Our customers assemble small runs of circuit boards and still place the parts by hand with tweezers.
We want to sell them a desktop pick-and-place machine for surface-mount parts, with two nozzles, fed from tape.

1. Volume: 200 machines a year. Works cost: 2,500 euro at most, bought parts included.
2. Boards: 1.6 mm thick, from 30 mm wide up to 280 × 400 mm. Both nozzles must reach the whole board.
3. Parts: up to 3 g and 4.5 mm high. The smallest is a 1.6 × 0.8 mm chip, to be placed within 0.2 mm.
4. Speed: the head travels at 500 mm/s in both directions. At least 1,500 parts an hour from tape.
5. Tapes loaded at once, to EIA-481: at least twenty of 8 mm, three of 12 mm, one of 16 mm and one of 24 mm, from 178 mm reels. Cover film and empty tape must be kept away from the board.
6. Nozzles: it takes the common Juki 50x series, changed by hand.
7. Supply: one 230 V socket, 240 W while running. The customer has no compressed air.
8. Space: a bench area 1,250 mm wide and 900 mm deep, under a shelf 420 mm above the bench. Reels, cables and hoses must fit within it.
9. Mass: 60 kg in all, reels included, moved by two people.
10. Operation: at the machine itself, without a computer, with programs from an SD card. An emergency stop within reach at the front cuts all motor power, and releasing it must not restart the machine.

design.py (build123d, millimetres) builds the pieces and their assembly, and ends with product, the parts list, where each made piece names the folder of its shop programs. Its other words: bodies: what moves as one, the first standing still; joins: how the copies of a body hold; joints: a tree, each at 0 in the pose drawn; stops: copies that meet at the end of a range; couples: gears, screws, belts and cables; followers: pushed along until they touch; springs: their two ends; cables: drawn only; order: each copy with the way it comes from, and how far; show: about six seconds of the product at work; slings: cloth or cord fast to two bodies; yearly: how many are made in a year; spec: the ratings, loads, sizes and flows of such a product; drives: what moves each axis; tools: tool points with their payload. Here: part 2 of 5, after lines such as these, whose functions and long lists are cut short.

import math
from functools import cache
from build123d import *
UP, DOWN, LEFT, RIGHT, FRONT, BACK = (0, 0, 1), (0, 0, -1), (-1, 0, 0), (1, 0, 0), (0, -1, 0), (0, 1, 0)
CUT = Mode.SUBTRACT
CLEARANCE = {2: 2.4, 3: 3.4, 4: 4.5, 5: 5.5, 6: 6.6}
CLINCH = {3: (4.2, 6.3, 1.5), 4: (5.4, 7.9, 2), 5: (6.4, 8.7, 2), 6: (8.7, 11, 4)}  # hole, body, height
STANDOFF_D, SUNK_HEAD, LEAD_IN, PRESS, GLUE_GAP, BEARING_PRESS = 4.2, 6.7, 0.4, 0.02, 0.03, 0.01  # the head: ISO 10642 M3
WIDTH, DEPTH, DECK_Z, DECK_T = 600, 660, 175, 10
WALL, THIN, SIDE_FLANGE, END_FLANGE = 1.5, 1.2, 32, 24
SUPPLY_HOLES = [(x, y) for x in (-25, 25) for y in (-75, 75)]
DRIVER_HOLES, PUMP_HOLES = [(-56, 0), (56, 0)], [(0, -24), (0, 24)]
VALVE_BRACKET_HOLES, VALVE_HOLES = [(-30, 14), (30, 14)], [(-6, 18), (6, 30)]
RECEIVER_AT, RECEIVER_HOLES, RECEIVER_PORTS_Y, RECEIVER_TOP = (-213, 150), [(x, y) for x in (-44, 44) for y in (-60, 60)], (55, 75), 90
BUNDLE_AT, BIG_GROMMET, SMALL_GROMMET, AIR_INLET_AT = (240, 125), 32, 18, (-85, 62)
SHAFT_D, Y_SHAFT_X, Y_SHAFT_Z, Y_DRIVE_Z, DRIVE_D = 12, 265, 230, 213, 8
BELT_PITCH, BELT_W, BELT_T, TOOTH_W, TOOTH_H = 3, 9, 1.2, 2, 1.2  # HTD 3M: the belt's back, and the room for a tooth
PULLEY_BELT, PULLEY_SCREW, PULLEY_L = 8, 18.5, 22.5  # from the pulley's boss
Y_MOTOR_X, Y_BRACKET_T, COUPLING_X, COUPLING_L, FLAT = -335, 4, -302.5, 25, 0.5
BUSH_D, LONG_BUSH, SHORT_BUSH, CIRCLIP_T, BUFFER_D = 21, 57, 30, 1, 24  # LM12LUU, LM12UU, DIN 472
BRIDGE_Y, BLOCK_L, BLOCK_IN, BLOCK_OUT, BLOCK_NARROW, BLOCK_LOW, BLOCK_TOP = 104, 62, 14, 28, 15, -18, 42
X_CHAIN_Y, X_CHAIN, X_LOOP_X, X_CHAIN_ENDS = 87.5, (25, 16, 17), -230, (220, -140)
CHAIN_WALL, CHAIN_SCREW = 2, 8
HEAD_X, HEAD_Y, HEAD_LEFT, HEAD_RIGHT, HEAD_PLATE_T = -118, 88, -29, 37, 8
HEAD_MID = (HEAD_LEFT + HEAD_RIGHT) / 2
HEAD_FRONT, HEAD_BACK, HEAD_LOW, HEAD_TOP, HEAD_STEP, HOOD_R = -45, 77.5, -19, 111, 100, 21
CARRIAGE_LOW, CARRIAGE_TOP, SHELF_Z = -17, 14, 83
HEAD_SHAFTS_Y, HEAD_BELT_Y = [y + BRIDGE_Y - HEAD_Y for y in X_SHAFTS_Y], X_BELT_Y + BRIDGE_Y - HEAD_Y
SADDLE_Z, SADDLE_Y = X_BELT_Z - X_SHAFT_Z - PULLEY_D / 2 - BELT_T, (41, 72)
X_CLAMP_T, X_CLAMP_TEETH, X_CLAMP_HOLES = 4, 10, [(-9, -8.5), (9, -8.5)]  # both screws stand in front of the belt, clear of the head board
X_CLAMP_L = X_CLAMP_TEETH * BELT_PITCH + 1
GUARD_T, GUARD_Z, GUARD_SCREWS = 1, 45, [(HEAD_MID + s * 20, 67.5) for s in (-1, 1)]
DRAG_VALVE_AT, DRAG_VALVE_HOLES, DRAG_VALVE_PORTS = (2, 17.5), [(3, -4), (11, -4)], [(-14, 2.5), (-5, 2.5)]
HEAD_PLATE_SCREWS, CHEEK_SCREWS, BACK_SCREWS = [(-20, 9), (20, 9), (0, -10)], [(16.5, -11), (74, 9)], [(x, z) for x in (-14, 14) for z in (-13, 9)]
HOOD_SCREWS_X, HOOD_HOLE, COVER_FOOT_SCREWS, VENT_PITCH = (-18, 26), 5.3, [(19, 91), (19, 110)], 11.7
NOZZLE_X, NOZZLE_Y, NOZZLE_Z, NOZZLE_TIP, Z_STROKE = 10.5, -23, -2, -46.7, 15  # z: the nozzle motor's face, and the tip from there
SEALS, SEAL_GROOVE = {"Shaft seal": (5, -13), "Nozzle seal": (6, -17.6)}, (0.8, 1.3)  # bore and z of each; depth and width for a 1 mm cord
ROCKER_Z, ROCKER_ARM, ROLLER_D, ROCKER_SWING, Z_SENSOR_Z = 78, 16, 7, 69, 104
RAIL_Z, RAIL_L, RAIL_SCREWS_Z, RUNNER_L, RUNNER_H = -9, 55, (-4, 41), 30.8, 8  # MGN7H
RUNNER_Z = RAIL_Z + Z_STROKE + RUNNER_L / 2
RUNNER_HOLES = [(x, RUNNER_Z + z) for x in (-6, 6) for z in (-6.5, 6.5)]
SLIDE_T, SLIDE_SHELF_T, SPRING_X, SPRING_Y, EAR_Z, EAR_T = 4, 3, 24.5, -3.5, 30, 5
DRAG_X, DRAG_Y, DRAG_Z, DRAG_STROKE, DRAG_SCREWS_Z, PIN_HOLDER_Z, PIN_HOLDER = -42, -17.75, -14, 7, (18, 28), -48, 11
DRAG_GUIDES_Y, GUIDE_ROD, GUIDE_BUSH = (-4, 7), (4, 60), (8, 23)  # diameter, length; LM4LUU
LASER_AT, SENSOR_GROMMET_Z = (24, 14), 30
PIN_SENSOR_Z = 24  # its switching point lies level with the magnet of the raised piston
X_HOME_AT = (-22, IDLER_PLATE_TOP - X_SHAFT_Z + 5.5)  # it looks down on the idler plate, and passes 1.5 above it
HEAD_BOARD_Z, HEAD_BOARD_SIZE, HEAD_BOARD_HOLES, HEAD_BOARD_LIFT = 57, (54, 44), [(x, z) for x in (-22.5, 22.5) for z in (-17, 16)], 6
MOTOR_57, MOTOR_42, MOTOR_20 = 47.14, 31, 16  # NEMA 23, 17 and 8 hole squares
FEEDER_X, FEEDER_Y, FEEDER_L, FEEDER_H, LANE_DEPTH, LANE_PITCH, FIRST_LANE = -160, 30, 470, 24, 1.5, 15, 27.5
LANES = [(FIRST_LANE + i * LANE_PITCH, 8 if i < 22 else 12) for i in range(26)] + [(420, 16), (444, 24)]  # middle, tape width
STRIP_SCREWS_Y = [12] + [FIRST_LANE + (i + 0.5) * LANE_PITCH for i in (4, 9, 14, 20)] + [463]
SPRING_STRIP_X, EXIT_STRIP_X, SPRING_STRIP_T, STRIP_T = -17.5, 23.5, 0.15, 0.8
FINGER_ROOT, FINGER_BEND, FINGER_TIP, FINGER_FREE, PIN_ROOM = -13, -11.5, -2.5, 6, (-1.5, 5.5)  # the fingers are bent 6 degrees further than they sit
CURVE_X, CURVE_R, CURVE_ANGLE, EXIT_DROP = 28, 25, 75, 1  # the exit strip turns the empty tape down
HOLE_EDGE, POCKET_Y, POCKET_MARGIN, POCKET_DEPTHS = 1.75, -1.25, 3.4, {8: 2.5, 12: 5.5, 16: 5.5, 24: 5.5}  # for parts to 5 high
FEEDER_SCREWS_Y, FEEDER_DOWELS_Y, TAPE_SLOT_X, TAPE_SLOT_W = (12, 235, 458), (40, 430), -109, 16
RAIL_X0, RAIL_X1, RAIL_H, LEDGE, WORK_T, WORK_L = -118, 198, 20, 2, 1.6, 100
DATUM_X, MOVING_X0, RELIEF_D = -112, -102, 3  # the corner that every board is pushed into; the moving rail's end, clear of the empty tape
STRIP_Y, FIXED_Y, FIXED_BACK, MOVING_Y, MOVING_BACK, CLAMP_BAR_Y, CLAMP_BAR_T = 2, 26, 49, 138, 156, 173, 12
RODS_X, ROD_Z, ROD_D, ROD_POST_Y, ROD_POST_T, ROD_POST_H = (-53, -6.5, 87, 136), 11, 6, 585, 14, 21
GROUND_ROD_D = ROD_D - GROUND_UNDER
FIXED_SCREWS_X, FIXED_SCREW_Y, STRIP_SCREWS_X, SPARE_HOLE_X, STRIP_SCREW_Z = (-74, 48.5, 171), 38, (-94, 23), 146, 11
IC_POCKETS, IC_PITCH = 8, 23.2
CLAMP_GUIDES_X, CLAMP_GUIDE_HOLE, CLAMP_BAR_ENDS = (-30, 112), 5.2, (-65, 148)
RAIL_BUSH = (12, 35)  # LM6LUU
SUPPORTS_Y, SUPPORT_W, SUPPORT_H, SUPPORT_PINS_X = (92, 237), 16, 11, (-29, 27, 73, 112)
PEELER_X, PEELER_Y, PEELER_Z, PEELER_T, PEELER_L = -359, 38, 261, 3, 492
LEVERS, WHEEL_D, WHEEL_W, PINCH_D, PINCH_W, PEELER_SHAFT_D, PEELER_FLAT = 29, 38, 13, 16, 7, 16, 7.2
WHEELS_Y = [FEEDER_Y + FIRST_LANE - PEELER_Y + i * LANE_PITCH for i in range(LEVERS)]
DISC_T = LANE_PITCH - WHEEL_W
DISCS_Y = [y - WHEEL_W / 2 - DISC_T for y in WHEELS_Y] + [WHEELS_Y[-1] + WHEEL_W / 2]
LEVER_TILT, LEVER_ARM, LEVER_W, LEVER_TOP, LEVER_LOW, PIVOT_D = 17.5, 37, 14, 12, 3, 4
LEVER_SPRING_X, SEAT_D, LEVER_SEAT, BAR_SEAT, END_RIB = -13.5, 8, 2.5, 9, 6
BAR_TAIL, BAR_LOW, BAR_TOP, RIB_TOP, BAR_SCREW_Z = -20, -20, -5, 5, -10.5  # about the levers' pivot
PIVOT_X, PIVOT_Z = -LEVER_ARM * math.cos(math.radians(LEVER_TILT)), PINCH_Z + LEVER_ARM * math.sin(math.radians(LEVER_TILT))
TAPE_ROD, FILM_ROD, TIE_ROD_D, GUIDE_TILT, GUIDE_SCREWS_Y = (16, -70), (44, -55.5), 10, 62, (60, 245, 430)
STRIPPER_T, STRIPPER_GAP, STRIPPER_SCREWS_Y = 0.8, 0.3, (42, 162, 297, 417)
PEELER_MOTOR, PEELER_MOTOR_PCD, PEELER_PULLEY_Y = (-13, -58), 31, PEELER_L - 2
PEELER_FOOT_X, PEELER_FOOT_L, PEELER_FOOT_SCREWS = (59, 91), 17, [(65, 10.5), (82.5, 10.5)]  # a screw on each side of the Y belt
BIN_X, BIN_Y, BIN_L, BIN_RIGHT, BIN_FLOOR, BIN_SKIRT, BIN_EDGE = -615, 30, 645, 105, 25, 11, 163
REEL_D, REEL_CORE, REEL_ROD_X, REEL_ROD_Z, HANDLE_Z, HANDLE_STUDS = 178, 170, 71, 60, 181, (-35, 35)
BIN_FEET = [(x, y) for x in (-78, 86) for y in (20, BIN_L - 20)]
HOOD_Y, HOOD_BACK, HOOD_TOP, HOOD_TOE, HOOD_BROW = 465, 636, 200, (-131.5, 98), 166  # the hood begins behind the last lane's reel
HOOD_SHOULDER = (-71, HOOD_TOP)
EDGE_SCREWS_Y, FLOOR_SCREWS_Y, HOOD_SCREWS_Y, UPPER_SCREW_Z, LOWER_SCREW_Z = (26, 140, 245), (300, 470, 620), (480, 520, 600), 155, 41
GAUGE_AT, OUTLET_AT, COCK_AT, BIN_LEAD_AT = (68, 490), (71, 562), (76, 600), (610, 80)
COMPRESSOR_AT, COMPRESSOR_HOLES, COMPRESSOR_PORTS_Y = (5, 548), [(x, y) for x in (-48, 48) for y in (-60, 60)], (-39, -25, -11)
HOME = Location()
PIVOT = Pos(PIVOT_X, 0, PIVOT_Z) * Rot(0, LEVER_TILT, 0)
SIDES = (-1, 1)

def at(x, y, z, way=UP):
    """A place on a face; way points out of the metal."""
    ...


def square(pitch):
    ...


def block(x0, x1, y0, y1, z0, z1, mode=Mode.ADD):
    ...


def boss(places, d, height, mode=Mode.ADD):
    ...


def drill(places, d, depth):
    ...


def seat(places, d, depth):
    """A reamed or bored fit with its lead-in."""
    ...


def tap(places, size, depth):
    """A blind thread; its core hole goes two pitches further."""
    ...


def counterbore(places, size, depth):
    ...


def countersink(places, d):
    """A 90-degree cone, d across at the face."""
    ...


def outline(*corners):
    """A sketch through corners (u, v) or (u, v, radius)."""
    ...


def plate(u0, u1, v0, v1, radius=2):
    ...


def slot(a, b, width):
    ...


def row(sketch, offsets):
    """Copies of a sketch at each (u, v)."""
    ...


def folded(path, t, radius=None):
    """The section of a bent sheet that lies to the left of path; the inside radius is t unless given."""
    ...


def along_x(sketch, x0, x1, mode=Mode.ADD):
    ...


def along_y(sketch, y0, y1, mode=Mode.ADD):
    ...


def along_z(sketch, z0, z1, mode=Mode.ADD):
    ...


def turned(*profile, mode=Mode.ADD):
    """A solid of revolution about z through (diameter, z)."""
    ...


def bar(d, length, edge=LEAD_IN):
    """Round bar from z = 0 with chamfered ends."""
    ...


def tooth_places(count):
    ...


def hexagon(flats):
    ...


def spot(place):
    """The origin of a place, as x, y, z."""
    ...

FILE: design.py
def make_x_belt_clamp():
    """One on each end of the belt. It comes in through the cheek's window, and is screwed down from above with the hood off."""
    with BuildPart() as part:
        half, edge = X_CLAMP_L / 2, BELT_W / 2 + 0.5
        block(-half, half, -12.5, edge + 1, -BELT_T, X_CLAMP_T)
        block(-half, half, -edge, edge, -BELT_T, 0, CUT)
        along_z(row(slot((0, -edge), (0, edge + 3), TOOTH_W), [(x, 0) for x in tooth_places(X_CLAMP_TEETH)]), -BELT_T, TOOTH_H, CUT)
        drill([at(x, y, X_CLAMP_T) for x, y in X_CLAMP_HOLES], CLEARANCE[3], X_CLAMP_T + BELT_T)
    return part.part


def make_belt_guard():
    """It keeps the head's leads and hoses off the belt's upper run."""
    with BuildPart() as part:
        front, back = HEAD_BELT_Y - BELT_W / 2 - 1, HEAD_BELT_Y + BELT_W / 2 + 2.5
        along_x(folded([(front, GUARD_Z), (back, GUARD_Z), (back, SADDLE_Z), (SADDLE_Y[1], SADDLE_Z)], GUARD_T), HEAD_LEFT + 1, HEAD_RIGHT - 1)
        drill([at(x, y, SADDLE_Z + GUARD_T) for x, y in GUARD_SCREWS], CLEARANCE[3], GUARD_T)
    return part.part


def make_head_plate():
    with BuildPart() as part:
        top = HEAD_TOP - THIN
        along_y(outline((HEAD_LEFT, CARRIAGE_LOW), (HEAD_RIGHT, CARRIAGE_LOW), (HEAD_RIGHT, 52), (22, 52, 5.5), (22, 94, 5.5), (HEAD_RIGHT, 94), (HEAD_RIGHT, top), (HEAD_LEFT, top)), 0, HEAD_PLATE_T)
        for s in SIDES:  # spring seats, which also stop the runners
            block(s * 16, s * 29, -7, 0, CARRIAGE_LOW, RAIL_Z)
        drill([at(s * SPRING_X, SPRING_Y, RAIL_Z) for s in SIDES], 3, RAIL_Z - CARRIAGE_LOW)
        counterbore([at(x, 0, z, FRONT) for x, z in HEAD_PLATE_SCREWS], 4, HEAD_PLATE_T)
        drill([at(0, 0, ROCKER_Z, FRONT)], 22.2, HEAD_PLATE_T)  # NEMA 17 face
        counterbore([at(x, 0, ROCKER_Z + z, FRONT) for x, z in square(MOTOR_42)], 3, HEAD_PLATE_T)
        drill([at(s * NOZZLE_X, 0, z, FRONT) for s in SIDES for z in RAIL_SCREWS_Z], 2, HEAD_PLATE_T)
        drill([at(s * 10, 0, Z_SENSOR_Z, FRONT) for s in SIDES], 3, HEAD_PLATE_T)
        tap([at(HEAD_LEFT, HEAD_PLATE_T / 2, z, LEFT) for z in DRAG_SCREWS_Z], 3, 9)
        hood = [at(x, HEAD_PLATE_T / 2, top) for x in HOOD_SCREWS_X]
        tap(hood, 3, 8)
        countersink(hood, 4.8)
    return part.part


def z_slide(s):
    """Rides on an MGN7H runner; the rocker pushes on its top, and its spring on the ear. x is from the nozzle."""
    back, front, low, top = -RUNNER_H, -RUNNER_H - SLIDE_T, NOZZLE_Z - SLIDE_SHELF_T, ROCKER_Z - ROLLER_D / 2
    ear, tip = s * (SPRING_X - NOZZLE_X), s * (SPRING_X - NOZZLE_X + 3.5)
    along_y(outline((-s * 10, low), (s * 10, low), (s * 10, EAR_Z, 6.5), (tip, EAR_Z), (tip, EAR_Z + EAR_T), (s * 10, EAR_Z + EAR_T, 6.5), (s * 10, top), (-s * 10, top)), front, back)
    block(s * 10, tip, back, -0.5, EAR_Z, EAR_Z + EAR_T)
    block(-10, 10, NOZZLE_Y - 10, front, low, NOZZLE_Z)
    drill([at(ear, SPRING_Y, EAR_Z + EAR_T)], CLEARANCE[3], EAR_T)
    counterbore([at(x, front, z, FRONT) for x, z in RUNNER_HOLES], 2, SLIDE_T)
    drill([at(0, NOZZLE_Y, NOZZLE_Z)], 15.2, SLIDE_SHELF_T)  # NEMA 8 face
    drill([at(x, NOZZLE_Y + y, NOZZLE_Z) for x, y in square(MOTOR_20)], 2.2, SLIDE_SHELF_T)


def make_left_slide():
    with BuildPart() as part:
        z_slide(-1)
    return part.part


def make_right_slide():
    with BuildPart() as part:
        z_slide(1)
    return part.part


def make_rocker():
    with BuildPart() as part:
        end = ROCKER_ARM + 3.2
        along_y(outline((-end, -3.2, 3), (-7, -3.2, 3.5), (-4, -7, 2), (4, -7, 2), (7, -3.2, 3.5), (end, -3.2, 3), (end, 3.2, 3), (7, 5, 3.5), (1.5, 7, 3.5), (1.5, 24), (-1.5, 24), (-1.5, 7, 3.5), (-7, 5, 3.5), (-end, 3.2, 3)), -7, -1)
        block(-8, 8, -5, -1, 11, 24, CUT)  # the vane of the middle sensor
        seat([at(0, -1, 0, BACK)], 5, 6)
        drill([at(s * ROCKER_ARM, -7, 0, FRONT) for s in SIDES], 3, 6)
        drill([at(0, -4, -7, DOWN)], 3, 7)
    return part.part


def make_nozzle_holder():
    """z is from the motor's face. The 6 mm bore takes a Juki 50x nozzle, held by a ball under an O-ring."""
    with BuildPart() as part:
        turned((5, -5), (10.7, -5), (11.5, -5.4), (11.5, -20), (8.5, -20), (8.5, -22), (11.5, -22), (11.5, -23.6), (10.7, -24), (6, -24), (6, -15), (5, -15))
        for bore, z in SEALS.values():
            boss([Pos(0, 0, z - SEAL_GROOVE[1] / 2)], bore + 2 * SEAL_GROOVE[0], SEAL_GROOVE[1], CUT)
        drill([at(0, 6, -9.5, BACK)], 3, 6)
        drill([at(0, 6, -21, BACK)], 2.1, 2.8)
        drill([at(0, 6, -21, BACK)], 1.9, 6)  # keeps the ball when the nozzle is out
    return part.part


def make_drag_bracket():
    with BuildPart() as part:
        x0, x1, back = DRAG_X - 8, HEAD_LEFT - THIN, DRAG_GUIDES_Y[1] + 6
        along_x(outline((DRAG_Y - 8, HEAD_LOW), (back, HEAD_LOW), (back, 34), (-10, 34), (-10, DRAG_Z), (DRAG_Y - 8, DRAG_Z)), x0, x1)
        counterbore([at(x0, HEAD_PLATE_T / 2, z, LEFT) for z in DRAG_SCREWS_Z], 3, x1 - x0)
        drill([at(DRAG_X, DRAG_Y, DRAG_Z)], 8, DRAG_Z - HEAD_LOW)
        guides = [at(DRAG_X, y, HEAD_LOW, DOWN) for y in DRAG_GUIDES_Y]
        seat(guides, GUIDE_BUSH[0] + GLUE_GAP, GUIDE_BUSH[1])
        drill(guides, GUIDE_ROD[0] + 0.5, PIN_HOLDER_Z + GUIDE_ROD[1] + 1 - HEAD_LOW)
        tap([at(DRAG_X, -10, PIN_SENSOR_Z, FRONT)], 3, 6)
    return part.part


def make_pin_holder():
    """Two guide rods in its tail take the tape's pull off the cylinder's rod."""
    with BuildPart() as part:
        w = PIN_HOLDER / 2
        block(-w, w, -w, DRAG_GUIDES_Y[1] - DRAG_Y + 4.5, 0, PIN_HOLDER)
        seat([at(0, y - DRAG_Y, PIN_HOLDER) for y in DRAG_GUIDES_Y], GUIDE_ROD[0] - PRESS, PIN_HOLDER)
        drill([at(0, 0, PIN_HOLDER)], 2.5, PIN_HOLDER)
        drill([at(0, 0, PIN_HOLDER)], 3, 6)
        drill([at(0, -w, 2.5, FRONT)], 2, w)
    return part.part


def make_drag_pin():
    with BuildPart() as part:  # the tip enters the 1.5 mm sprocket holes of EIA-481 tape
        turned((0, -4.5), (0.6, -4.5), (1.2, -3.7), (1.2, -1.2), (2.42, -0.4), (2.42, 5), (0, 5))
    return part.part


HOOD_PATH = [(HEAD_BACK, HEAD_STEP), (61, HEAD_STEP), (51, HEAD_TOP), (HEAD_FRONT, HEAD_TOP), (HEAD_FRONT, HEAD_LOW)]


def make_head_hood():
    with BuildPart() as part:
        along_x(folded(HOOD_PATH, THIN, [THIN, THIN, HOOD_R]), HEAD_LEFT, HEAD_RIGHT)
        for k in (-1, 0, 1):
            along_y(slot((HEAD_MID + k * VENT_PITCH, -9), (HEAD_MID + k * VENT_PITCH, 13.5), 5.6), HEAD_FRONT, HEAD_FRONT + THIN, CUT)
        screws = [at(x, HEAD_PLATE_T / 2, HEAD_TOP) for x in HOOD_SCREWS_X]
        drill(screws, HOOD_HOLE, THIN)
        countersink(screws, SUNK_HEAD)
    return part.part


def make_head_window():
    with BuildPart() as part:
        along_y(plate(-21, 21, -17, 22), 0, 2)
    return part.part


def head_cheek():
    back, dip, crest, top, low = HOOD_PATH
    along_x(outline((*back, 3), (*dip, THIN), (*crest, 2 * THIN), (*top, HOOD_R + THIN), low, (HEAD_SHAFTS_Y[1], HEAD_LOW), (HEAD_SHAFTS_Y[1], 4.5), (HEAD_BACK, 4.5, 2)), 0, THIN)
    for y, d in zip(HEAD_SHAFTS_Y, (19, BUFFER_D + 1)):
        drill([at(0, y, 0, LEFT)], d, THIN)
    along_x(plate(40, 60.5, 16, 54, 1), 0, THIN, CUT)
    drill([at(0, y, z, LEFT) for y, z in CHEEK_SCREWS], CLEARANCE[3], THIN)


def make_right_cheek():
    with BuildPart() as part:
        head_cheek()
    return part.part


def make_left_cheek():
    with BuildPart() as part:
        head_cheek()
        drill([at(0, HEAD_PLATE_T / 2, z, LEFT) for z in DRAG_SCREWS_Z], CLEARANCE[3], THIN)
        along_x(plate(9, 33, 38, 54, 5), 0, THIN, CUT)  # hose and sensor lead of the drag pin
    return part.part


def make_head_back():
    with BuildPart() as part:
        along_x(folded([(X_CHAIN_Y + 31, SHELF_Z), (HEAD_BACK, SHELF_Z), (HEAD_BACK, CARRIAGE_LOW)], WALL), -51, 28)
        along_y(outline((-28, CARRIAGE_LOW, 2), (28, CARRIAGE_LOW, 2), (28, SHELF_Z), (-51, SHELF_Z), (-51, 73), (-28, 36)), HEAD_BACK, 130, Mode.INTERSECT)
        for d, points in ((CLEARANCE[3], BACK_SCREWS), (STANDOFF_D, [(x, HEAD_BOARD_Z + z) for x, z in HEAD_BOARD_HOLES]), (CLINCH[3][0], [X_HOME_AT]), (7, [(0, SENSOR_GROMMET_Z)])):
            drill([at(x, HEAD_BACK, z, FRONT) for x, z in points], d, WALL)
        drill([at(x, y, SHELF_Z) for x, y in COVER_FOOT_SCREWS], CLEARANCE[3], WALL)
        drill([at(X_CHAIN_ENDS[1] - HEAD_X - CHAIN_SCREW, X_CHAIN_Y + BRIDGE_Y - HEAD_Y + s * 6, SHELF_Z) for s in SIDES], CLINCH[3][0], WALL)
    return part.part


def make_chain_end_cover():
    with BuildPart() as part:
        along_y(folded([(14, SHELF_Z), (28, SHELF_Z), (28, SHELF_Z + 20), (-28, SHELF_Z + 20)], WALL), HEAD_BACK + 4, X_CHAIN_Y + 31)
        drill([at(x, y, SHELF_Z + WALL) for x, y in COVER_FOOT_SCREWS], CLINCH[3][0], WALL)
    return part.part


# ---------------------------------------------------------------- feeder and board holder


LANES_BY_WIDTH = {width: [y for y, w in LANES if w == width] for width in (8, 12, 16, 24)}
LANE_LANDS = [(-22, 14.5, LANE_DEPTH), (14.5, 32, LANE_DEPTH + EXIT_DROP)]  # from, to, depth: the lanes are deeper where the tape begins to turn down


def make_feeder_block():
    with BuildPart() as part:
        along_y(outline((-31, 0), (32, 0), (32, FEEDER_H), (20.5, FEEDER_H), (20.5, 13), (8.5, 13), (8.5, FEEDER_H), (-22, FEEDER_H), (-22, 12), (-31, 12)), 0, FEEDER_L)
        for width, middles in LANES_BY_WIDTH.items():  # EIA-481 carrier tape
            half = (width - POCKET_MARGIN) / 2
            for x0, x1, depth in LANE_LANDS:
                with Locations(*[(0, y) for y in middles]):
                    block(x0, x1, -width / 2 - 0.15, width / 2 + 0.15, FEEDER_H - depth, FEEDER_H, CUT)
                    block(x0, x1, POCKET_Y - half, POCKET_Y + half, FEEDER_H - depth - POCKET_DEPTHS[width], FEEDER_H, CUT)
        along_z(plate(*PIN_ROOM, 18, FEEDER_L - 10, 3.2), 19, FEEDER_H, CUT)  # room for the drag pin
        tap([at(x, y, FEEDER_H) for x in (SPRING_STRIP_X, EXIT_STRIP_X) for y in STRIP_SCREWS_Y], 3, 8.5)
        tap([at(0, y, 0, DOWN) for y in FEEDER_SCREWS_Y], 5, 9)
        seat([at(0, y, 0, DOWN) for y in FEEDER_DOWELS_Y], 6 - PRESS, 8)
    return part.part


def between_lanes(x0, x1, margin):
    """What is cut from a strip to leave a finger in each lane, narrower than the tape by margin."""
    edges = [0, *(y + s * (width - margin) / 2 for y, width in LANES for s in SIDES), FEEDER_L]
    return Sketch([outline((x0, a), (x1, a), (x1, b), (x0, b)).face() for a, b in zip(edges[::2], edges[1::2])])


def strip_holes(x, t):
    drill([at(x, y, t) for y in STRIP_SCREWS_Y], CLEARANCE[3], t)


def make_tape_spring():
    """A finger in each lane bears on the lane's floor, and so brakes tape of any thickness with 1 to 2 N; the film is peeled back over its tip."""
    with BuildPart() as part:
        along_y(folded([(SPRING_STRIP_X - 4.5, 0), (FINGER_BEND, 0), (FINGER_TIP, -LANE_DEPTH)], SPRING_STRIP_T, 2), 6, FEEDER_L - 2)
        along_z(between_lanes(FINGER_ROOT, 5, 2), -2, 2, CUT)
        strip_holes(SPRING_STRIP_X, SPRING_STRIP_T)
    return part.part


def make_clamp_strip():
    """It holds the tape spring down between the screws."""
    with BuildPart() as part:
        along_z(plate(SPRING_STRIP_X - 4.5, FINGER_ROOT, 6, FEEDER_L - 2), 0, STRIP_T)
        strip_holes(SPRING_STRIP_X, STRIP_T)
    return part.part


def turn_down(z, radius, drop):
    """The corner and the end of a path that runs level at z, curves down from CURVE_X and ends so much lower."""
    angle = math.radians(CURVE_ANGLE)
    corner = CURVE_X + radius * math.tan(angle / 2)
    return [(corner, z), (corner + drop / math.tan(angle), z - drop)]


def make_exit_strip():
    """A curved finger in each lane leads the empty tape under the board's edge, into the deck's slot."""
    with BuildPart() as part:
        along_y(folded([(EXIT_STRIP_X - 5, 0), *turn_down(0, CURVE_R, FEEDER_H - 1)], STRIP_T, CURVE_R), 6, FEEDER_L - 2)
        along_z(between_lanes(CURVE_X - 0.1, CURVE_X + 2 * CURVE_R, 1), -FEEDER_H, STRIP_T, CUT)
        strip_holes(EXIT_STRIP_X, STRIP_T)
    return part.part


def make_fixed_rail():
    with BuildPart() as part:
        block(RAIL_X0, RAIL_X1, FIXED_Y, FIXED_BACK, 0, RAIL_H)
        block(DATUM_X, RAIL_X1, FIXED_BACK - LEDGE, FIXED_BACK, RAIL_H - WORK_T, RAIL_H, CUT)  # its closed end is the board's origin
        x = DATUM_X + RELIEF_D / 2
        along_z(slot((x, FIXED_BACK - LEDGE - 0.5), (x, FIXED_BACK + 2), RELIEF_D), RAIL_H - WORK_T, RAIL_H, CUT)  # room for the board's corner
        counterbore([at(x, FIXED_SCREW_Y, RAIL_H) for x in FIXED_SCREWS_X], 4, RAIL_H)
        seat([at(x, FIXED_BACK, ROD_Z, BACK) for x in RODS_X], ROD_D, FIXED_BACK - FIXED_Y)
        tap([at(x, FIXED_Y, STRIP_SCREW_Z, FRONT) for x in (*STRIP_SCREWS_X, SPARE_HOLE_X)], 4, 12)
    return part.part


def make_ic_strip():
    with BuildPart() as part:
        block(RAIL_X0, 135, STRIP_Y, FIXED_Y, 0, RAIL_H)
        along_z(row(plate(2, IC_PITCH, STRIP_Y + 2, FIXED_Y - 2, 3.2), [(RAIL_X0 + IC_PITCH * k, 0) for k in range(IC_POCKETS)]), RAIL_H - 2, RAIL_H, CUT)
        along_z(plate(72, 132, STRIP_Y + 2, FIXED_Y - 2, 4.5), RAIL_H - 10, RAIL_H, CUT)  # for rejects
        counterbore([at(x, STRIP_Y, STRIP_SCREW_Z, FRONT) for x in STRIP_SCREWS_X], 4, FIXED_Y - STRIP_Y)
    return part.part


def make_moving_rail():
    with BuildPart() as part:
        length = MOVING_BACK - MOVING_Y
        block(MOVING_X0, RAIL_X1, 0, length, 2, RAIL_H)
        block(MOVING_X0, RAIL_X1, 0, LEDGE, RAIL_H - WORK_T, RAIL_H, CUT)
        seat([at(x, length, ROD_Z, BACK) for x in RODS_X], RAIL_BUSH[0] + GLUE_GAP, length)  # the ball bushings are bonded in while they sit on the rods
        tap([at(x, length, ROD_Z, BACK) for x in CLAMP_GUIDES_X], 4, 11)
    return part.part


def make_clamp_bar():
    with BuildPart() as part:
        block(*CLAMP_BAR_ENDS, 0, CLAMP_BAR_T, ROD_Z - 6, ROD_Z + 6)
        seat([at(x, 0, ROD_Z, FRONT) for x in RODS_X], ROD_D + 0.1, CLAMP_BAR_T)
        drill([at(x, 0, ROD_Z, FRONT) for x in CLAMP_GUIDES_X], CLAMP_GUIDE_HOLE, CLAMP_BAR_T)
        drill([at(x, CLAMP_BAR_T / 2, ROD_Z, (s, 0, 0)) for x, s in zip(CLAMP_BAR_ENDS, SIDES)], 4, 12)
    return part.part


def make_board_rod():
    with BuildPart() as part:
        bar(GROUND_ROD_D, ROD_POST_Y + ROD_POST_T / 2 - FIXED_Y)
    return part.part


def make_rod_post():
    with BuildPart() as part:
        block(-12, 12, -ROD_POST_T / 2, ROD_POST_T / 2, 0, ROD_POST_H)
        seat([at(0, -ROD_POST_T / 2, ROD_Z, FRONT)], ROD_D, ROD_POST_T)
        counterbore([at(s * 7.5, 0, ROD_POST_H) for s in SIDES], 3, ROD_POST_H)
        drill([at(0, 0, ROD_POST_H)], 4, ROD_POST_H - ROD_Z)
    return part.part


def make_support_bar():
    with BuildPart() as part:
        w = SUPPORT_W / 2
        block(-100, 168, -w, w, 0, SUPPORT_H)
        for x in RODS_X:
            block(x - ROD_D / 2 - 0.1, x + ROD_D / 2 + 0.1, -w, w, ROD_Z - ROD_D / 2 - 0.1, SUPPORT_H, CUT)
        drill([at(x, 0, SUPPORT_H) for x in SUPPORT_PINS_X], 5, SUPPORT_H)
    return part.part


def make_support_pin():
    with BuildPart() as part:
        top = RAIL_H - WORK_T - SUPPORT_H - 0.1
        turned((0, -9), (3.8, -9), (5, -8.4), (5, -2), (3.8, -2), (3.8, 0), (8, 0), (8, top - 3.5), (15, top - 2), (15, top - 0.4), (14.2, top), (0, top))
    return part.part


# ---------------------------------------------------------------- peeler

BAR_SCREW = spot(PIVOT * Pos(0, 0, BAR_SCREW_Z))[::2]
GEAR_MOTOR_HOLES = [(PEELER_MOTOR_PCD / 2 * math.cos(k * math.pi / 2), PEELER_MOTOR_PCD / 2 * math.sin(k * math.pi / 2)) for k in range(4)]
GUIDE = Pos(FILM_ROD[0], 0, FILM_ROD[1]) * Rot(0, GUIDE_TILT, 0)  # -x points up to the wheels
STRIPPER_OFFSET = TIE_ROD_D / 2 + STRIPPER_T + STRIPPER_GAP + WHEEL_D / 2  # the stripper lies on the tape rod, and ends where it grazes the wheels
STRIPPER_REACH = math.sqrt(math.hypot(*TAPE_ROD) ** 2 - STRIPPER_OFFSET**2)
STRIPPER = Pos(TAPE_ROD[0], 0, TAPE_ROD[1]) * Rot(0, math.degrees(math.atan2(STRIPPER_REACH, STRIPPER_OFFSET) + math.atan(TAPE_ROD[0] / TAPE_ROD[1])), 0)


def peeler_plate(*upper):
    """A side of the peeler; upper runs from its lower left corner over the top to the right edge."""
    floor = DECK_Z - PEELER_Z
    x0, x1 = PEELER_FOOT_X
    along_y(outline(*upper, (x0 - 1, floor + 23), (x1, floor + 23, 2), (x1, floor + 8), (x0 - 3, floor + 8), (x0 - 3, floor + 3)), 0, PEELER_T)
    along_x(folded([(0, floor + 10), (0, floor), (PEELER_FOOT_L, floor)], PEELER_T), x0, x1)
    drill([at(x, y, floor + PEELER_T) for x, y in PEELER_FOOT_SCREWS], CLEARANCE[4], PEELER_T)
    for d, points in ((22 - BEARING_PRESS, [(0, 0)]), (CLEARANCE[5], [TAPE_ROD, FILM_ROD, BAR_SCREW]), (3.1, [(PIVOT_X, PIVOT_Z)])):
        drill([at(x, 0, z, FRONT) for x, z in points], d, PEELER_T)


def make_peeler_front_plate():
    with BuildPart() as part:
        peeler_plate((9, -83, 4), (-50, 23, 6), (-50, 39, 4), (-35, 45, 6), (26, 24, 14), (55, -38, 10))
    return part.part


def make_peeler_rear_plate():
    with BuildPart() as part:
        peeler_plate((-36, -83, 6), (-50, 23, 10), (-50, 52, 6), (-20, 52, 20), (31, 22, 30), (55, -38, 10))  # the X chain's loop passes 7 from its shoulder
        x, z = PEELER_MOTOR
        drill([at(x, 0, z, FRONT)], 12.3, PEELER_T)
        drill([at(x + a, 0, z + b, FRONT) for a, b in GEAR_MOTOR_HOLES], CLEARANCE[3], PEELER_T)
    return part.part

def make_peeler_shaft():
    with BuildPart() as part:
        a, b, end, journal = PEELER_T + 1.5, PEELER_L - 1.5, PEELER_L + PEELER_T + 2.5, 8.005  # k5, for F608 bearings
        turned((0, -2.3), (7.2, -2.3), (journal, -1.9), (journal, a), (11.5, a), (11.5, a + 0.5), (PEELER_SHAFT_D, a + 0.5),
               (PEELER_SHAFT_D, b - 0.5), (11.5, b - 0.5), (11.5, b), (journal, b), (journal, end - 0.4), (7.2, end), (0, end))
        block(-6, 6, PEELER_FLAT, PEELER_SHAFT_D, a, b, CUT)  # the flat that drives the friction discs
        tap([at(0, 0, -2.3, DOWN)], 4, 10)
    return part.part


def make_peeler_wheel():
    """Its rim is knurled, to grip the film."""
    with BuildPart() as part:
        bar(WHEEL_D, WHEEL_W, 0.6)
        drill([at(0, 0, WHEEL_W)], PEELER_SHAFT_D + 0.1, WHEEL_W)
    return part.part


def make_friction_disc():
    with BuildPart() as part:
        with BuildSketch():
            Circle(WHEEL_D / 2 - 1.5)
            Circle(PEELER_SHAFT_D / 2 + 0.1, mode=CUT)
            with Locations((0, PEELER_FLAT + 1.1)):
                Rectangle(PEELER_SHAFT_D, 2)
        extrude(amount=DISC_T)
    return part.part


LEVER_PROFILE = [(-59, LEVER_TOP), (-59, 10), (-50, 10, 3.5), (-50, LEVER_LOW), (-9, LEVER_LOW, 3.5), (-3, -3.8), (39, -3.8), (41.5, -1.5), (41.5, 2), (26, LEVER_TOP)]


def make_peeler_lever():
    with BuildPart() as part:
        w = LEVER_W / 2
        along_y(outline(*LEVER_PROFILE), -w, w)
        along_z(slot((-5.5, 0), (50, 0), PINCH_W + 0.2), -4, 7, CUT)
        along_z(slot((LEVER_ARM - PINCH_D / 2 - 1, 0), (50, 0), PINCH_W + 0.2), 7, LEVER_TOP, CUT)
        drill([at(LEVER_SPRING_X, 0, LEVER_LOW - 1, DOWN)], SEAT_D, LEVER_SEAT + 1)
        drill([at(x, 0, LEVER_TOP) for x in (-54.5, -40)], 2.5, LEVER_TOP)
        seat([at(0, s * w, 0, (0, s, 0)) for s in SIDES], PIVOT_D + 0.1, w)
        drill([at(LEVER_ARM, w, 0, BACK)], 3 - PRESS, LEVER_W)
    return part.part


def make_pinch_roller():
    with BuildPart() as part:
        bar(PINCH_D, PINCH_W)
        drill([at(0, 0, PINCH_W)], 3.1, PINCH_W)
    return part.part


def make_lever_bar():
    with BuildPart() as part:
        block(BAR_TAIL, 6, PEELER_T, PEELER_L, BAR_LOW, BAR_TOP)
        with Locations(*[(0, y) for y in WHEELS_Y]):  # the ribs hold the pivot rod down against the springs
            block(-5, 6, -PINCH_W / 2, PINCH_W / 2, BAR_TOP, RIB_TOP)
        groove = PIVOT_D / 2 + 0.05
        block(-groove, 6, 0, PEELER_L, -groove, groove, CUT)
        for y in (PEELER_T, PEELER_L - END_RIB):  # closed round the rod, so that the bar can't turn on its screws
            block(-5, 6, y, y + END_RIB, BAR_TOP, RIB_TOP)
            drill([at(0, y, 0, FRONT)], 2 * groove, END_RIB)
        drill([at(LEVER_SPRING_X, y, BAR_TOP) for y in WHEELS_Y], 10, BAR_TOP - BAR_LOW)  # each spring goes in from below, after the pivot rod, and a plug sets it
        tap([at(0, PEELER_T, BAR_SCREW_Z, FRONT), at(0, PEELER_L, BAR_SCREW_Z, BACK)], 5, 11)
    return part.part


def make_pivot_rod():
    """Its cones find the levers' holes."""
    with BuildPart() as part:
        end = PEELER_L + PEELER_T
        turned((0, 0), (2.4, 0), (3, 0.3), (3, PEELER_T), (PIVOT_D, PEELER_T + 2), (PIVOT_D, PEELER_L - 2), (3, PEELER_L), (3, end - 0.3), (2.4, end), (0, end))
    return part.part


def tie_rod(length):
    bar(TIE_ROD_D, length)
    tap([at(0, 0, 0, DOWN), at(0, 0, length)], 5, 11)


def cross_drilled_rod(screws):
    tie_rod(PEELER_L - PEELER_T)
    drill([at(0, TIE_ROD_D / 2, y - PEELER_T, BACK) for y in screws], 3, TIE_ROD_D)


def make_tape_rod():
    with BuildPart() as part:
        cross_drilled_rod(STRIPPER_SCREWS_Y)
    return part.part


def make_film_rod():
    with BuildPart() as part:
        cross_drilled_rod(GUIDE_SCREWS_Y)
    return part.part


def make_film_guide():
    """It leads the film from the lanes up to the wheels."""
    with BuildPart() as part:
        along_z(plate(-60, 5, DISCS_Y[0] - 6, DISCS_Y[-1] + DISC_T + 6), 0, 1)
        along_z(row(slot((-65, 0), (-50, 0), 4), [(0, y + DISC_T / 2) for y in DISCS_Y]), 0, 1, CUT)
        drill([at(0, y, 1) for y in GUIDE_SCREWS_Y], CLEARANCE[3], 1)
    return part.part


def make_film_stripper():
    """Its edge stands against the wheels' turn on their out-running side, so that no spent film winds round them."""
    with BuildPart() as part:
        along_z(plate(-STRIPPER_REACH, 5, DISCS_Y[0] - 6, DISCS_Y[-1] + DISC_T + 6), 0, STRIPPER_T)
        drill([at(0, y, STRIPPER_T) for y in STRIPPER_SCREWS_Y], CLEARANCE[3], STRIPPER_T)
    return part.part


@cache
def coil(outer, wire, length):
    with BuildPart() as part:
        turned((outer - 2 * wire, 0), (outer, 0), (outer, length), (outer - 2 * wire, length))
    return part.part


# outside, wire, fitted length, free length, active coils
Z_SPRING = (5, 0.6, EAR_Z - RAIL_Z, 48, 30)  # 4 N at the top, three times the slide's weight
LEVER_SPRING = (7.4, 0.9, LEVER_LOW - BAR_TOP + LEVER_SEAT + BAR_SEAT, 25, 8)  # 14 N, which is 5 N on the film
CLUTCH_SPRING = (21, 1.4, PEELER_PULLEY_Y - PULLEY_L - DISCS_Y[-1] - DISC_T, 27, 5)  # 7 N: a wheel slips at 2 N of pull
CLAMP_SPRING = (7, 0.7, CLAMP_BAR_Y - MOVING_BACK, 24, 11)  # 5 N each


def make_z_spring():
    return coil(*Z_SPRING[:3])


def make_lever_spring():
    return coil(*LEVER_SPRING[:3])


def make_clutch_spring():
    return coil(*CLUTCH_SPRING[:3])


def make_clamp_spring():
    return coil(*CLAMP_SPRING[:3])


# ---------------------------------------------------------------- reel bin

BIN_TIP, BIN_INNER = (-133, 95), BIN_RIGHT - THIN


def make_bin_end():
    with BuildPart() as part:
        along_y(outline((-116, BIN_SKIRT, 2), (-77, BIN_SKIRT, 4), (-62, BIN_FLOOR, 4), (53, BIN_FLOOR, 4), (65, BIN_SKIRT, 4), (BIN_RIGHT, BIN_SKIRT), (BIN_RIGHT, BIN_EDGE),
                        (67, 192, 20), (-72, 192, 14), (*BIN_TIP, 3)), 0, THIN)
        drill([at(s * REEL_ROD_X, 0, REEL_ROD_Z, FRONT) for s in SIDES], CLEARANCE[5], THIN)
        drill([at(x, 0, HANDLE_Z, FRONT) for x in HANDLE_STUDS], CLEARANCE[4], THIN)
    return part.part


def make_bin_floor():
    with BuildPart() as part:
        along_y(folded([(BIN_TIP[0] + 0.6, BIN_TIP[1] - 1), (-118.5, BIN_FLOOR), (BIN_INNER, BIN_FLOOR), (BIN_INNER, 50)], THIN), THIN, BIN_L - THIN)
        drill([at(x, y, BIN_FLOOR + THIN) for x, y in BIN_FEET], CLEARANCE[5], THIN)
        drill([at(COMPRESSOR_AT[0] + x, COMPRESSOR_AT[1] + y, BIN_FLOOR + THIN) for x, y in COMPRESSOR_HOLES], 4, THIN)
        drill([at(BIN_INNER, y, LOWER_SCREW_Z, RIGHT) for y in FLOOR_SCREWS_Y], 2.2, THIN)
    return part.part


def make_bin_side():
    with BuildPart() as part:
        block(0, THIN, THIN, BIN_L - THIN, BIN_SKIRT, BIN_EDGE)
        drill([at(0, y, UPPER_SCREW_Z, LEFT) for y in EDGE_SCREWS_Y + HOOD_SCREWS_Y] + [at(0, y, LOWER_SCREW_Z, LEFT) for y in FLOOR_SCREWS_Y], CLEARANCE[3], THIN)
        drill([at(0, *BIN_LEAD_AT, LEFT)], SMALL_GROMMET, THIN)
    return part.part


def make_bin_edge_bar():
    with BuildPart() as part:
        block(-6, 0, 8, HOOD_Y - 7, -7.5, 7.5)
        drill([at(0, y, 0, RIGHT) for y in EDGE_SCREWS_Y], 3, 6)
    return part.part


def make_reel_rod():
    with BuildPart() as part:
        tie_rod(BIN_L - 2 * THIN)
    return part.part


def make_bin_hood():
    with BuildPart() as part:
        along_y(folded([(BIN_INNER, 147), (BIN_INNER, HOOD_TOP), HOOD_SHOULDER, HOOD_TOE], THIN), HOOD_Y + THIN, HOOD_BACK)
        drill([at(BIN_INNER, y, UPPER_SCREW_Z, RIGHT) for y in HOOD_SCREWS_Y], 2.2, THIN)
        drill([at(*GAUGE_AT, HOOD_TOP)], 33.5, THIN)
        drill([at(*OUTLET_AT, HOOD_TOP), at(*COCK_AT, HOOD_TOP)], 12.5, THIN)
    return part.part


def make_hood_end():
    with BuildPart() as part:
        along_y(outline((BIN_INNER, HOOD_TOP, 2 * THIN), (*HOOD_SHOULDER, 2 * THIN), HOOD_TOE, (-82, HOOD_TOE[1], 3), (-49, HOOD_BROW, 4), (BIN_INNER, HOOD_BROW)), 0, THIN)
    return part.part


# ---------------------------------------------------------------- bought parts


@cache
def standard(name):
    """A standard part by its name, as in "ISO4762 M4x12"."""
    kind, size = name.split()
    d, length = (*(float(v) for v in size.lstrip("M").split("x")), 0)[:2]
    key = {2: 1.5, 3: 2.5, 4: 3, 5: 4, 6: 5}.get(d)
    with BuildPart() as part:
        if kind == "TAPPING":
            turned((0, -length), (0.6, -length), (d, 0.8 * d - length), (d, 0), (5.5, 0), (5.5, 1.4), (3.6, 2.4), (0, 2.4))
            for x, y in ((1.4, 0.35), (0.35, 1.4)):
                block(-x, x, -y, y, 1.2, 2.4, CUT)
        elif kind == "ISO10642":
            turned((0, -length), (0.78 * d, -length), (d, 0.12 * d - length), (d, (d - SUNK_HEAD) / 2), (SUNK_HEAD, 0), (0, 0))
            along_z(hexagon(2), -1.1, 0, CUT)
        elif kind in ("ISO4762", "ISO7380", "ISO4026"):
            tip = [(0, -length), (0.78 * d, -length), (d, 0.12 * d - length), (d, 0)]
            if kind == "ISO4762":
                head, high = {2: 3.8, 3: 5.5, 4: 7, 5: 8.5, 6: 10}[d], d
                turned(*tip, (head, 0), (head, 0.9 * d), (head - 0.17 * d, d), (0, d))
            elif kind == "ISO4026":
                high, key = 0, d / 2
                turned(*tip, (0, 0))
            else:
                head, high, key = 1.9 * d, 0.55 * d, 0.62 * d
                turned(*tip, (head, 0), (head, 0.08 * d), (0.9 * head, 0.24 * d), (0.7 * head, 0.42 * d), (0.42 * head, high), (0, high))
            along_z(hexagon(key), high - 0.4 * d, high, CUT)
        elif kind in ("ISO4032", "ISO4035"):
            flats, high = {3: (5.5, 2.4), 4: (7, 3.2), 5: (8, 4.7), 12: (18, 6)}[d]
            along_z(hexagon(flats), 0, high)
            drill([at(0, 0, high)], d, high)
        elif kind == "CLINCH":
            hole, body, high = CLINCH[d]
            turned((d, -0.9), (hole, -0.9), (hole, 0), (body, 0), (body, high), (d, high))
        elif kind == "STANDOFF":
            turned((d, 0), (STANDOFF_D, 0), (STANDOFF_D, length), (d, length))
        elif kind in ("STUD", "ISO2338"):
            turned((0, 0), (d, 0), (d, length - 0.12 * d), (0.78 * d, length), (0, length))
        elif kind == "ISO7089":
            outside, high = {4: (9, 0.8), 5: (10, 1)}[d]
            turned((d + 0.3, 0), (outside, 0), (outside, high), (d + 0.3, high))
        elif kind == "ORING":
            Torus((d + length) / 2, length / 2)
        elif kind == "BALL":
            Sphere(d / 2)
    return part.part


def revolved(*profile):
    with BuildPart() as part:
        turned(*profile)
    return part.part


def ring(bore, outside, length):
    return revolved((bore, 0), (outside, 0), (outside, length), (bore, length))


def stepper(side, length, pilot, holes, screw, shaft):
    """The stator of a NEMA stepper, its face at z = 0. The 57 mm frame is bolted through its flange."""
    with BuildPart() as part:
        w, c = side / 2, side / 10
        if side > 50:
            along_z(plate(-w, w, -w, w, 4), -5, 0)
            waist = [(w, 18), (18, 18, 4), (18, w), (-18, w), (-18, 18, 4), (-w, 18)]
            along_z(outline(*waist, *[(-p[0], -p[1], *p[2:]) for p in waist]), -length, -5)
            drill([at(x, y, 0) for x, y in square(holes)], 4.5, 5)
        else:
            along_z(outline((w, w - c), (w - c, w), (c - w, w), (-w, w - c), (-w, c - w), (c - w, -w), (w - c, -w), (w, c - w)) if side > 30 else plate(-w, w, -w, w, 1.5), -length, 0)
            drill([at(x, y, 0) for x, y in square(holes)], screw, 4.5)
        boss([HOME], pilot, 1.5)
        drill([at(0, 0, 1.5)], shaft + 0.1, length + 1.5)
        drill([at(0, 0, -5)], side / 2 + 0.4, length - 10)
    return part.part


def rotor(side, length, shaft, front, rear=-1, bore=0):
    with BuildPart() as part:
        drum = side / 2
        turned((bore, -length - rear), (shaft, -length - rear), (shaft, 5.05 - length), (drum, 5.05 - length), (drum, -5.05), (shaft, -5.05), (shaft, front), (bore, front))
        block(-5, 5, shaft / 2 - FLAT, 5, 3, front - 2 * bool(bore), CUT)
    return part.part


def gear_motor():
    with BuildPart() as part:
        turned((0, -50), (34, -50), (34, -22), (37, -22), (37, 0), (12, 0), (12, 2.5), (8.1, 2.5), (8.1, -6), (14.2, -6), (14.2, -14), (0, -14))
        drill([at(x, y, 0) for x, y in GEAR_MOTOR_HOLES], 3, 6)
    return part.part


def gear_motor_shaft():
    with BuildPart() as part:
        turned((0, -13.95), (14, -13.95), (14, -6.05), (8, -6.05), (8, 26), (0, 26))
        block(-5, 5, DRIVE_D / 2 - FLAT, 5, 10, 26, CUT)
    return part.part


def pulley(d, bore, hub):
    with BuildPart() as part:
        a, b = PULLEY_BELT - 5.5, PULLEY_BELT + 5.5
        turned((bore, 0), (bore + 2.5, 0), (bore + 2.5, a - 1), (d + 5.6, a - 1), (d + 5.6, a), (d, a), (d, b), (d + 5.6, b), (d + 5.6, b + 1), (hub, b + 1), (hub, PULLEY_L), (bore, PULLEY_L))
        drill([at(0, hub / 2, PULLEY_SCREW, BACK)], 4, hub / 2)
    return part.part


def belt(length, d0, d1):
    """Round pulleys at x = 0 and x = length, its width along y."""
    lean = math.asin((d0 - d1) / 2 / length)
    s, c = math.sin(lean), math.cos(lean)
    with BuildPart() as part:
        for grow, mode in ((BELT_T, Mode.ADD), (0, CUT)):
            a, b = d0 / 2 + grow, d1 / 2 + grow
            with BuildSketch(Plane.XZ):
                with BuildLine():
                    first = ThreePointArc((a * s, a * c), (-a, 0), (a * s, -a * c))
                    second = ThreePointArc((length + b * s, -b * c), (length + b, 0), (length + b * s, b * c))
                    Line(first @ 1, second @ 0)
                    Line(second @ 1, first @ 0)
                make_face()
            extrude(amount=BELT_W / 2, both=True, mode=mode)
    return part.part


def cable_chain(size, radius, lower, upper, screws):
    """It turns about the origin; both runs go along +x, and each ends in a link that is screwed down."""
    width, height, pitch = size
    with BuildLine(mode=Mode.PRIVATE) as path:
        Line((lower, -radius), (0, -radius))
        ThreePointArc((0, -radius), (-radius, 0), (0, radius))
        Line((0, radius), (upper, radius))
    way, h, w = path.wire(), height / 2, width / 2
    count = round((way.length - 32) / pitch)
    stations = [(16 + k * (way.length - 32) / count / 2) / way.length for k in range(2 * count + 1)]
    frames = [Pos(way @ t) * Rot(0, 0, math.degrees(math.atan2((way % t).Y, (way % t).X))) for t in stations]
    seam, pin = outline((-1, h + 0.5), (0, h - 4), (1, h + 0.5)).face(), Face(Wire.make_circle(2.2))
    with BuildSketch(mode=Mode.PRIVATE) as band:
        trace(path.edges(), height)
        add([f * Rot(0, 0, turn) * seam for f in frames[::2] for turn in (0, 180)] + [f * Pos(4.5, 0) * pin for f in frames[:-1:2]], mode=CUT)
    rung = Face.make_rect(0.5 * pitch, CHAIN_WALL - 0.4)
    rungs = Sketch([f * Pos(0, s * (h - 0.4 - (CHAIN_WALL - 0.4) / 2)) * rung for f in frames[1::2] for s in SIDES])
    with BuildPart() as part:
        for s in SIDES:
            along_y(band.sketch, s * w, s * (w - CHAIN_WALL))
        along_y(rungs, CHAIN_WALL - w, w - CHAIN_WALL)
        for x, z in ((lower, -radius - h), (upper, radius - h)):
            block(x - 14, x, -w, w, z, z + CHAIN_WALL)
            drill([at(x - CHAIN_SCREW, s * screws, z + CHAIN_WALL) for s in SIDES], CLEARANCE[3], CHAIN_WALL)
    return part.part


def circlip():
    with BuildPart() as part:
        turned((BUSH_D - 3.5, 0), (BUSH_D + 1, 0), (BUSH_D + 1, CIRCLIP_T), (BUSH_D - 3.5, CIRCLIP_T))
        block(-2, 2, -12, 0, 0, CIRCLIP_T, CUT)
    return part.part


def ball_bushing(bore, outside, length):
    return revolved((bore, 0), (outside - 1, 0), (outside, 0.5), (outside, length - 0.5), (outside - 1, length), (bore, length))


def with_set_screws(shape, radius, heights):
    with BuildPart() as part:
        add(shape)
        drill([at(0, radius, z, BACK) for z in heights], 4, radius)
    return part.part


def z_rail():
    with BuildPart() as part:
        along_z(outline((-3.5, 0), (3.5, 0), (3.5, -2.4), (2.8, -3.1), (3.5, -3.8), (3.5, -4.8), (-3.5, -4.8), (-3.5, -3.8), (-2.8, -3.1), (-3.5, -2.4)), RAIL_Z, RAIL_Z + RAIL_L)
        for d, depth in ((2.4, 4.8), (4.2, 2.3)):
            drill([at(0, -4.8, z, FRONT) for z in range(RAIL_SCREWS_Z[0], RAIL_SCREWS_Z[1] + 1, 15)], d, depth)
    return part.part


def z_runner():
    with BuildPart() as part:
        half = [(8.5, -RUNNER_H), (8.5, -1.5), (3.55, -1.5), (3.55, -2.4), (2.87, -3.1), (3.55, -3.8), (3.55, -4.9)]
        along_z(outline(*half, *[(-x, y) for x, y in half[::-1]]), RUNNER_Z - RUNNER_L / 2, RUNNER_Z + RUNNER_L / 2)
        drill([at(x, -RUNNER_H, z, FRONT) for x, z in RUNNER_HOLES], 2, 3)
    return part.part


def drag_cylinder():
    return revolved((3.05, -5), (8, -5), (8, 0), (10, 0), (10, 28), (4, 28), (4, 33), (2, 33), (2, 13), (6, 13), (6, 9 - DRAG_STROKE), (3.05, 9 - DRAG_STROKE))


def guide_rod():
    with BuildPart() as part:
        bar(*GUIDE_ROD)
    return part.part


def nozzle():
    stem = [(5.95, -24), (5.95, -21.8), (5.2, -21.8), (5.2, -20.2), (5.95, -20.2), (5.95, -15.7), (5, -15.2)]
    return revolved((0.8, NOZZLE_TIP), (1.2, NOZZLE_TIP), (2, -45), (2, -38), (5, -38), (5, -29), (7, -29), (7, -24), *stem, (2.5, -15.2), (2.5, -34), (0.8, -36))


def shoulder_screw():
    with BuildPart() as part:
        turned((0, -38), (4, -38), (4, -30), (5, -30), (5, 0), (9, 0), (9, 3.6), (8.2, 4), (0, 4))
        along_z(hexagon(2.5), 1.5, 4, CUT)
    return part.part


def low_head_screw():
    """Its head stays under the parts that the nozzles carry over the feeder."""
    with BuildPart() as part:
        turned((0, -8), (2.4, -8), (3, -7.7), (3, 0), (6, 0), (6, 0.6), (5.6, 0.8), (0, 0.8))
        along_z(hexagon(1.5), -0.7, 0.8, CUT)
    return part.part


def slot_sensor():
    with BuildPart() as part:
        block(-13.5, 13.5, -3, 0, -4, 4)
        along_x(outline((0, 4), (-12, 4), (-12, -6.5), (-8.5, -6.5), (-8.5, -0.5), (-3, -0.5), (-3, -6.5), (0, -6.5)), -3.2, 3.2)
        drill([at(s * 10, 0, 0, BACK) for s in SIDES], 3.2, 3)
    return part.part


def flat_sensor(length, width, high, nose=0):
    """It lies on z = 0 with its screw at the origin and its sensing end toward +x."""
    with BuildPart() as part:
        block(-4, length - 4, -width / 2, width / 2, 0, high)
        if nose:
            block(length - 4 - nose, length - 4, -width / 2, width / 2, 0, 1, CUT)
        drill([at(0, 0, high)], 3.2, high)
    return part.part


def boxed(size, holes=(), d=3.2, foot=0, inset=(0, 0)):
    """A cased unit on z = 0; with foot, its holes are in a base plate that stands out by inset."""
    with BuildPart() as part:
        x, y, z = size[0] / 2, size[1] / 2, size[2]
        along_z(plate(inset[0] - x, x - inset[0], inset[1] - y, y - inset[1], 1.5), 0, z)
        if foot:
            along_z(plate(-x, x, -y, y, 1.5), 0, foot)
        if holes:
            drill([at(a, b, 0, DOWN) for a, b in holes], d, foot or 6)
    return part.part


def power_supply():
    with BuildPart() as part:
        add(boxed((115, 215, 30), SUPPLY_HOLES, 4))
        block(-58, 58, -108, -90, 8, 30, CUT)
        block(-40, 48, -104, -90, 8, 20)  # terminals
        along_z(row(slot((0, -50), (0, 80), 4), [(x, 0) for x in range(-40, 41, 10)]), 29, 30, CUT)
    return part.part


def stepper_driver():
    with BuildPart() as part:
        add(boxed((118, 76, 34), DRIVER_HOLES, 3.5, 2, (8, 0)))
        for x0, x1 in ((-42, -14), (4, 42)):  # plug-in terminals
            block(x0, x1, 38, 48, 14, 28)
    return part.part


def air_pump():
    with BuildPart() as part:
        add(boxed((50, 58, 8), PUMP_HOLES, 3.2, 3, (0, 12)))
        boss([at(-42, 0, 23, RIGHT)], 32, 48)
        block(6, 34, -17, 17, 7, 42)
        boss([at(34, s * 9, 33, RIGHT) for s in SIDES], 4, 9)
    return part.part


def hose_fork():
    with BuildPart() as part:
        boss([HOME], 9, 12)
        along_z(slot((-4.5, 0), (4.5, 0), 9), 12, 26)
        drill([at(0, 0, 0, DOWN)], 4, 8)
        drill([at(s * 4.5, 0, 26) for s in SIDES], 4, 10)
    return part.part


def air_valve():
    with BuildPart() as part:
        block(-10, 10, -26, 0, 6, 56)
        boss([at(s * 5, -26, 46, FRONT) for s in SIDES], 4, 8)
        drill([at(x, 0, z, BACK) for x, z in VALVE_HOLES], 3.2, 26)
        drill([at(0, -13, 56)], 5, 6)
    return part.part


def drag_valve():
    with BuildPart() as part:
        block(-18, 18, -7.5, 7.5, 0, 10)
        boss([at(x, y, 10) for x, y in DRAG_VALVE_PORTS], 4, 7)
        drill([at(x, y, 10) for x, y in DRAG_VALVE_HOLES], 3.2, 10)
    return part.part


def air_receiver():
    with BuildPart() as part:
        with Locations(at(0, 0, 45, BACK)):
            add(revolved((0, -100), (50, -100), (73, -88), (73, 88), (50, 100), (0, 100)))
        for y in (-60, 60):
            block(-50, 50, y - 10, y + 10, 0, 2)
            block(-22, 22, y - 2, y + 2, 0, 20)
        boss([at(0, y, RECEIVER_TOP, DOWN) for y in RECEIVER_PORTS_Y], 9, 10)
        boss([at(0, 0, -8)], 9, 18)  # the drain valve reaches through the bottom cover
        drill([at(x, y, 2) for x, y in RECEIVER_HOLES], CLEARANCE[3], 2)
    return part.part
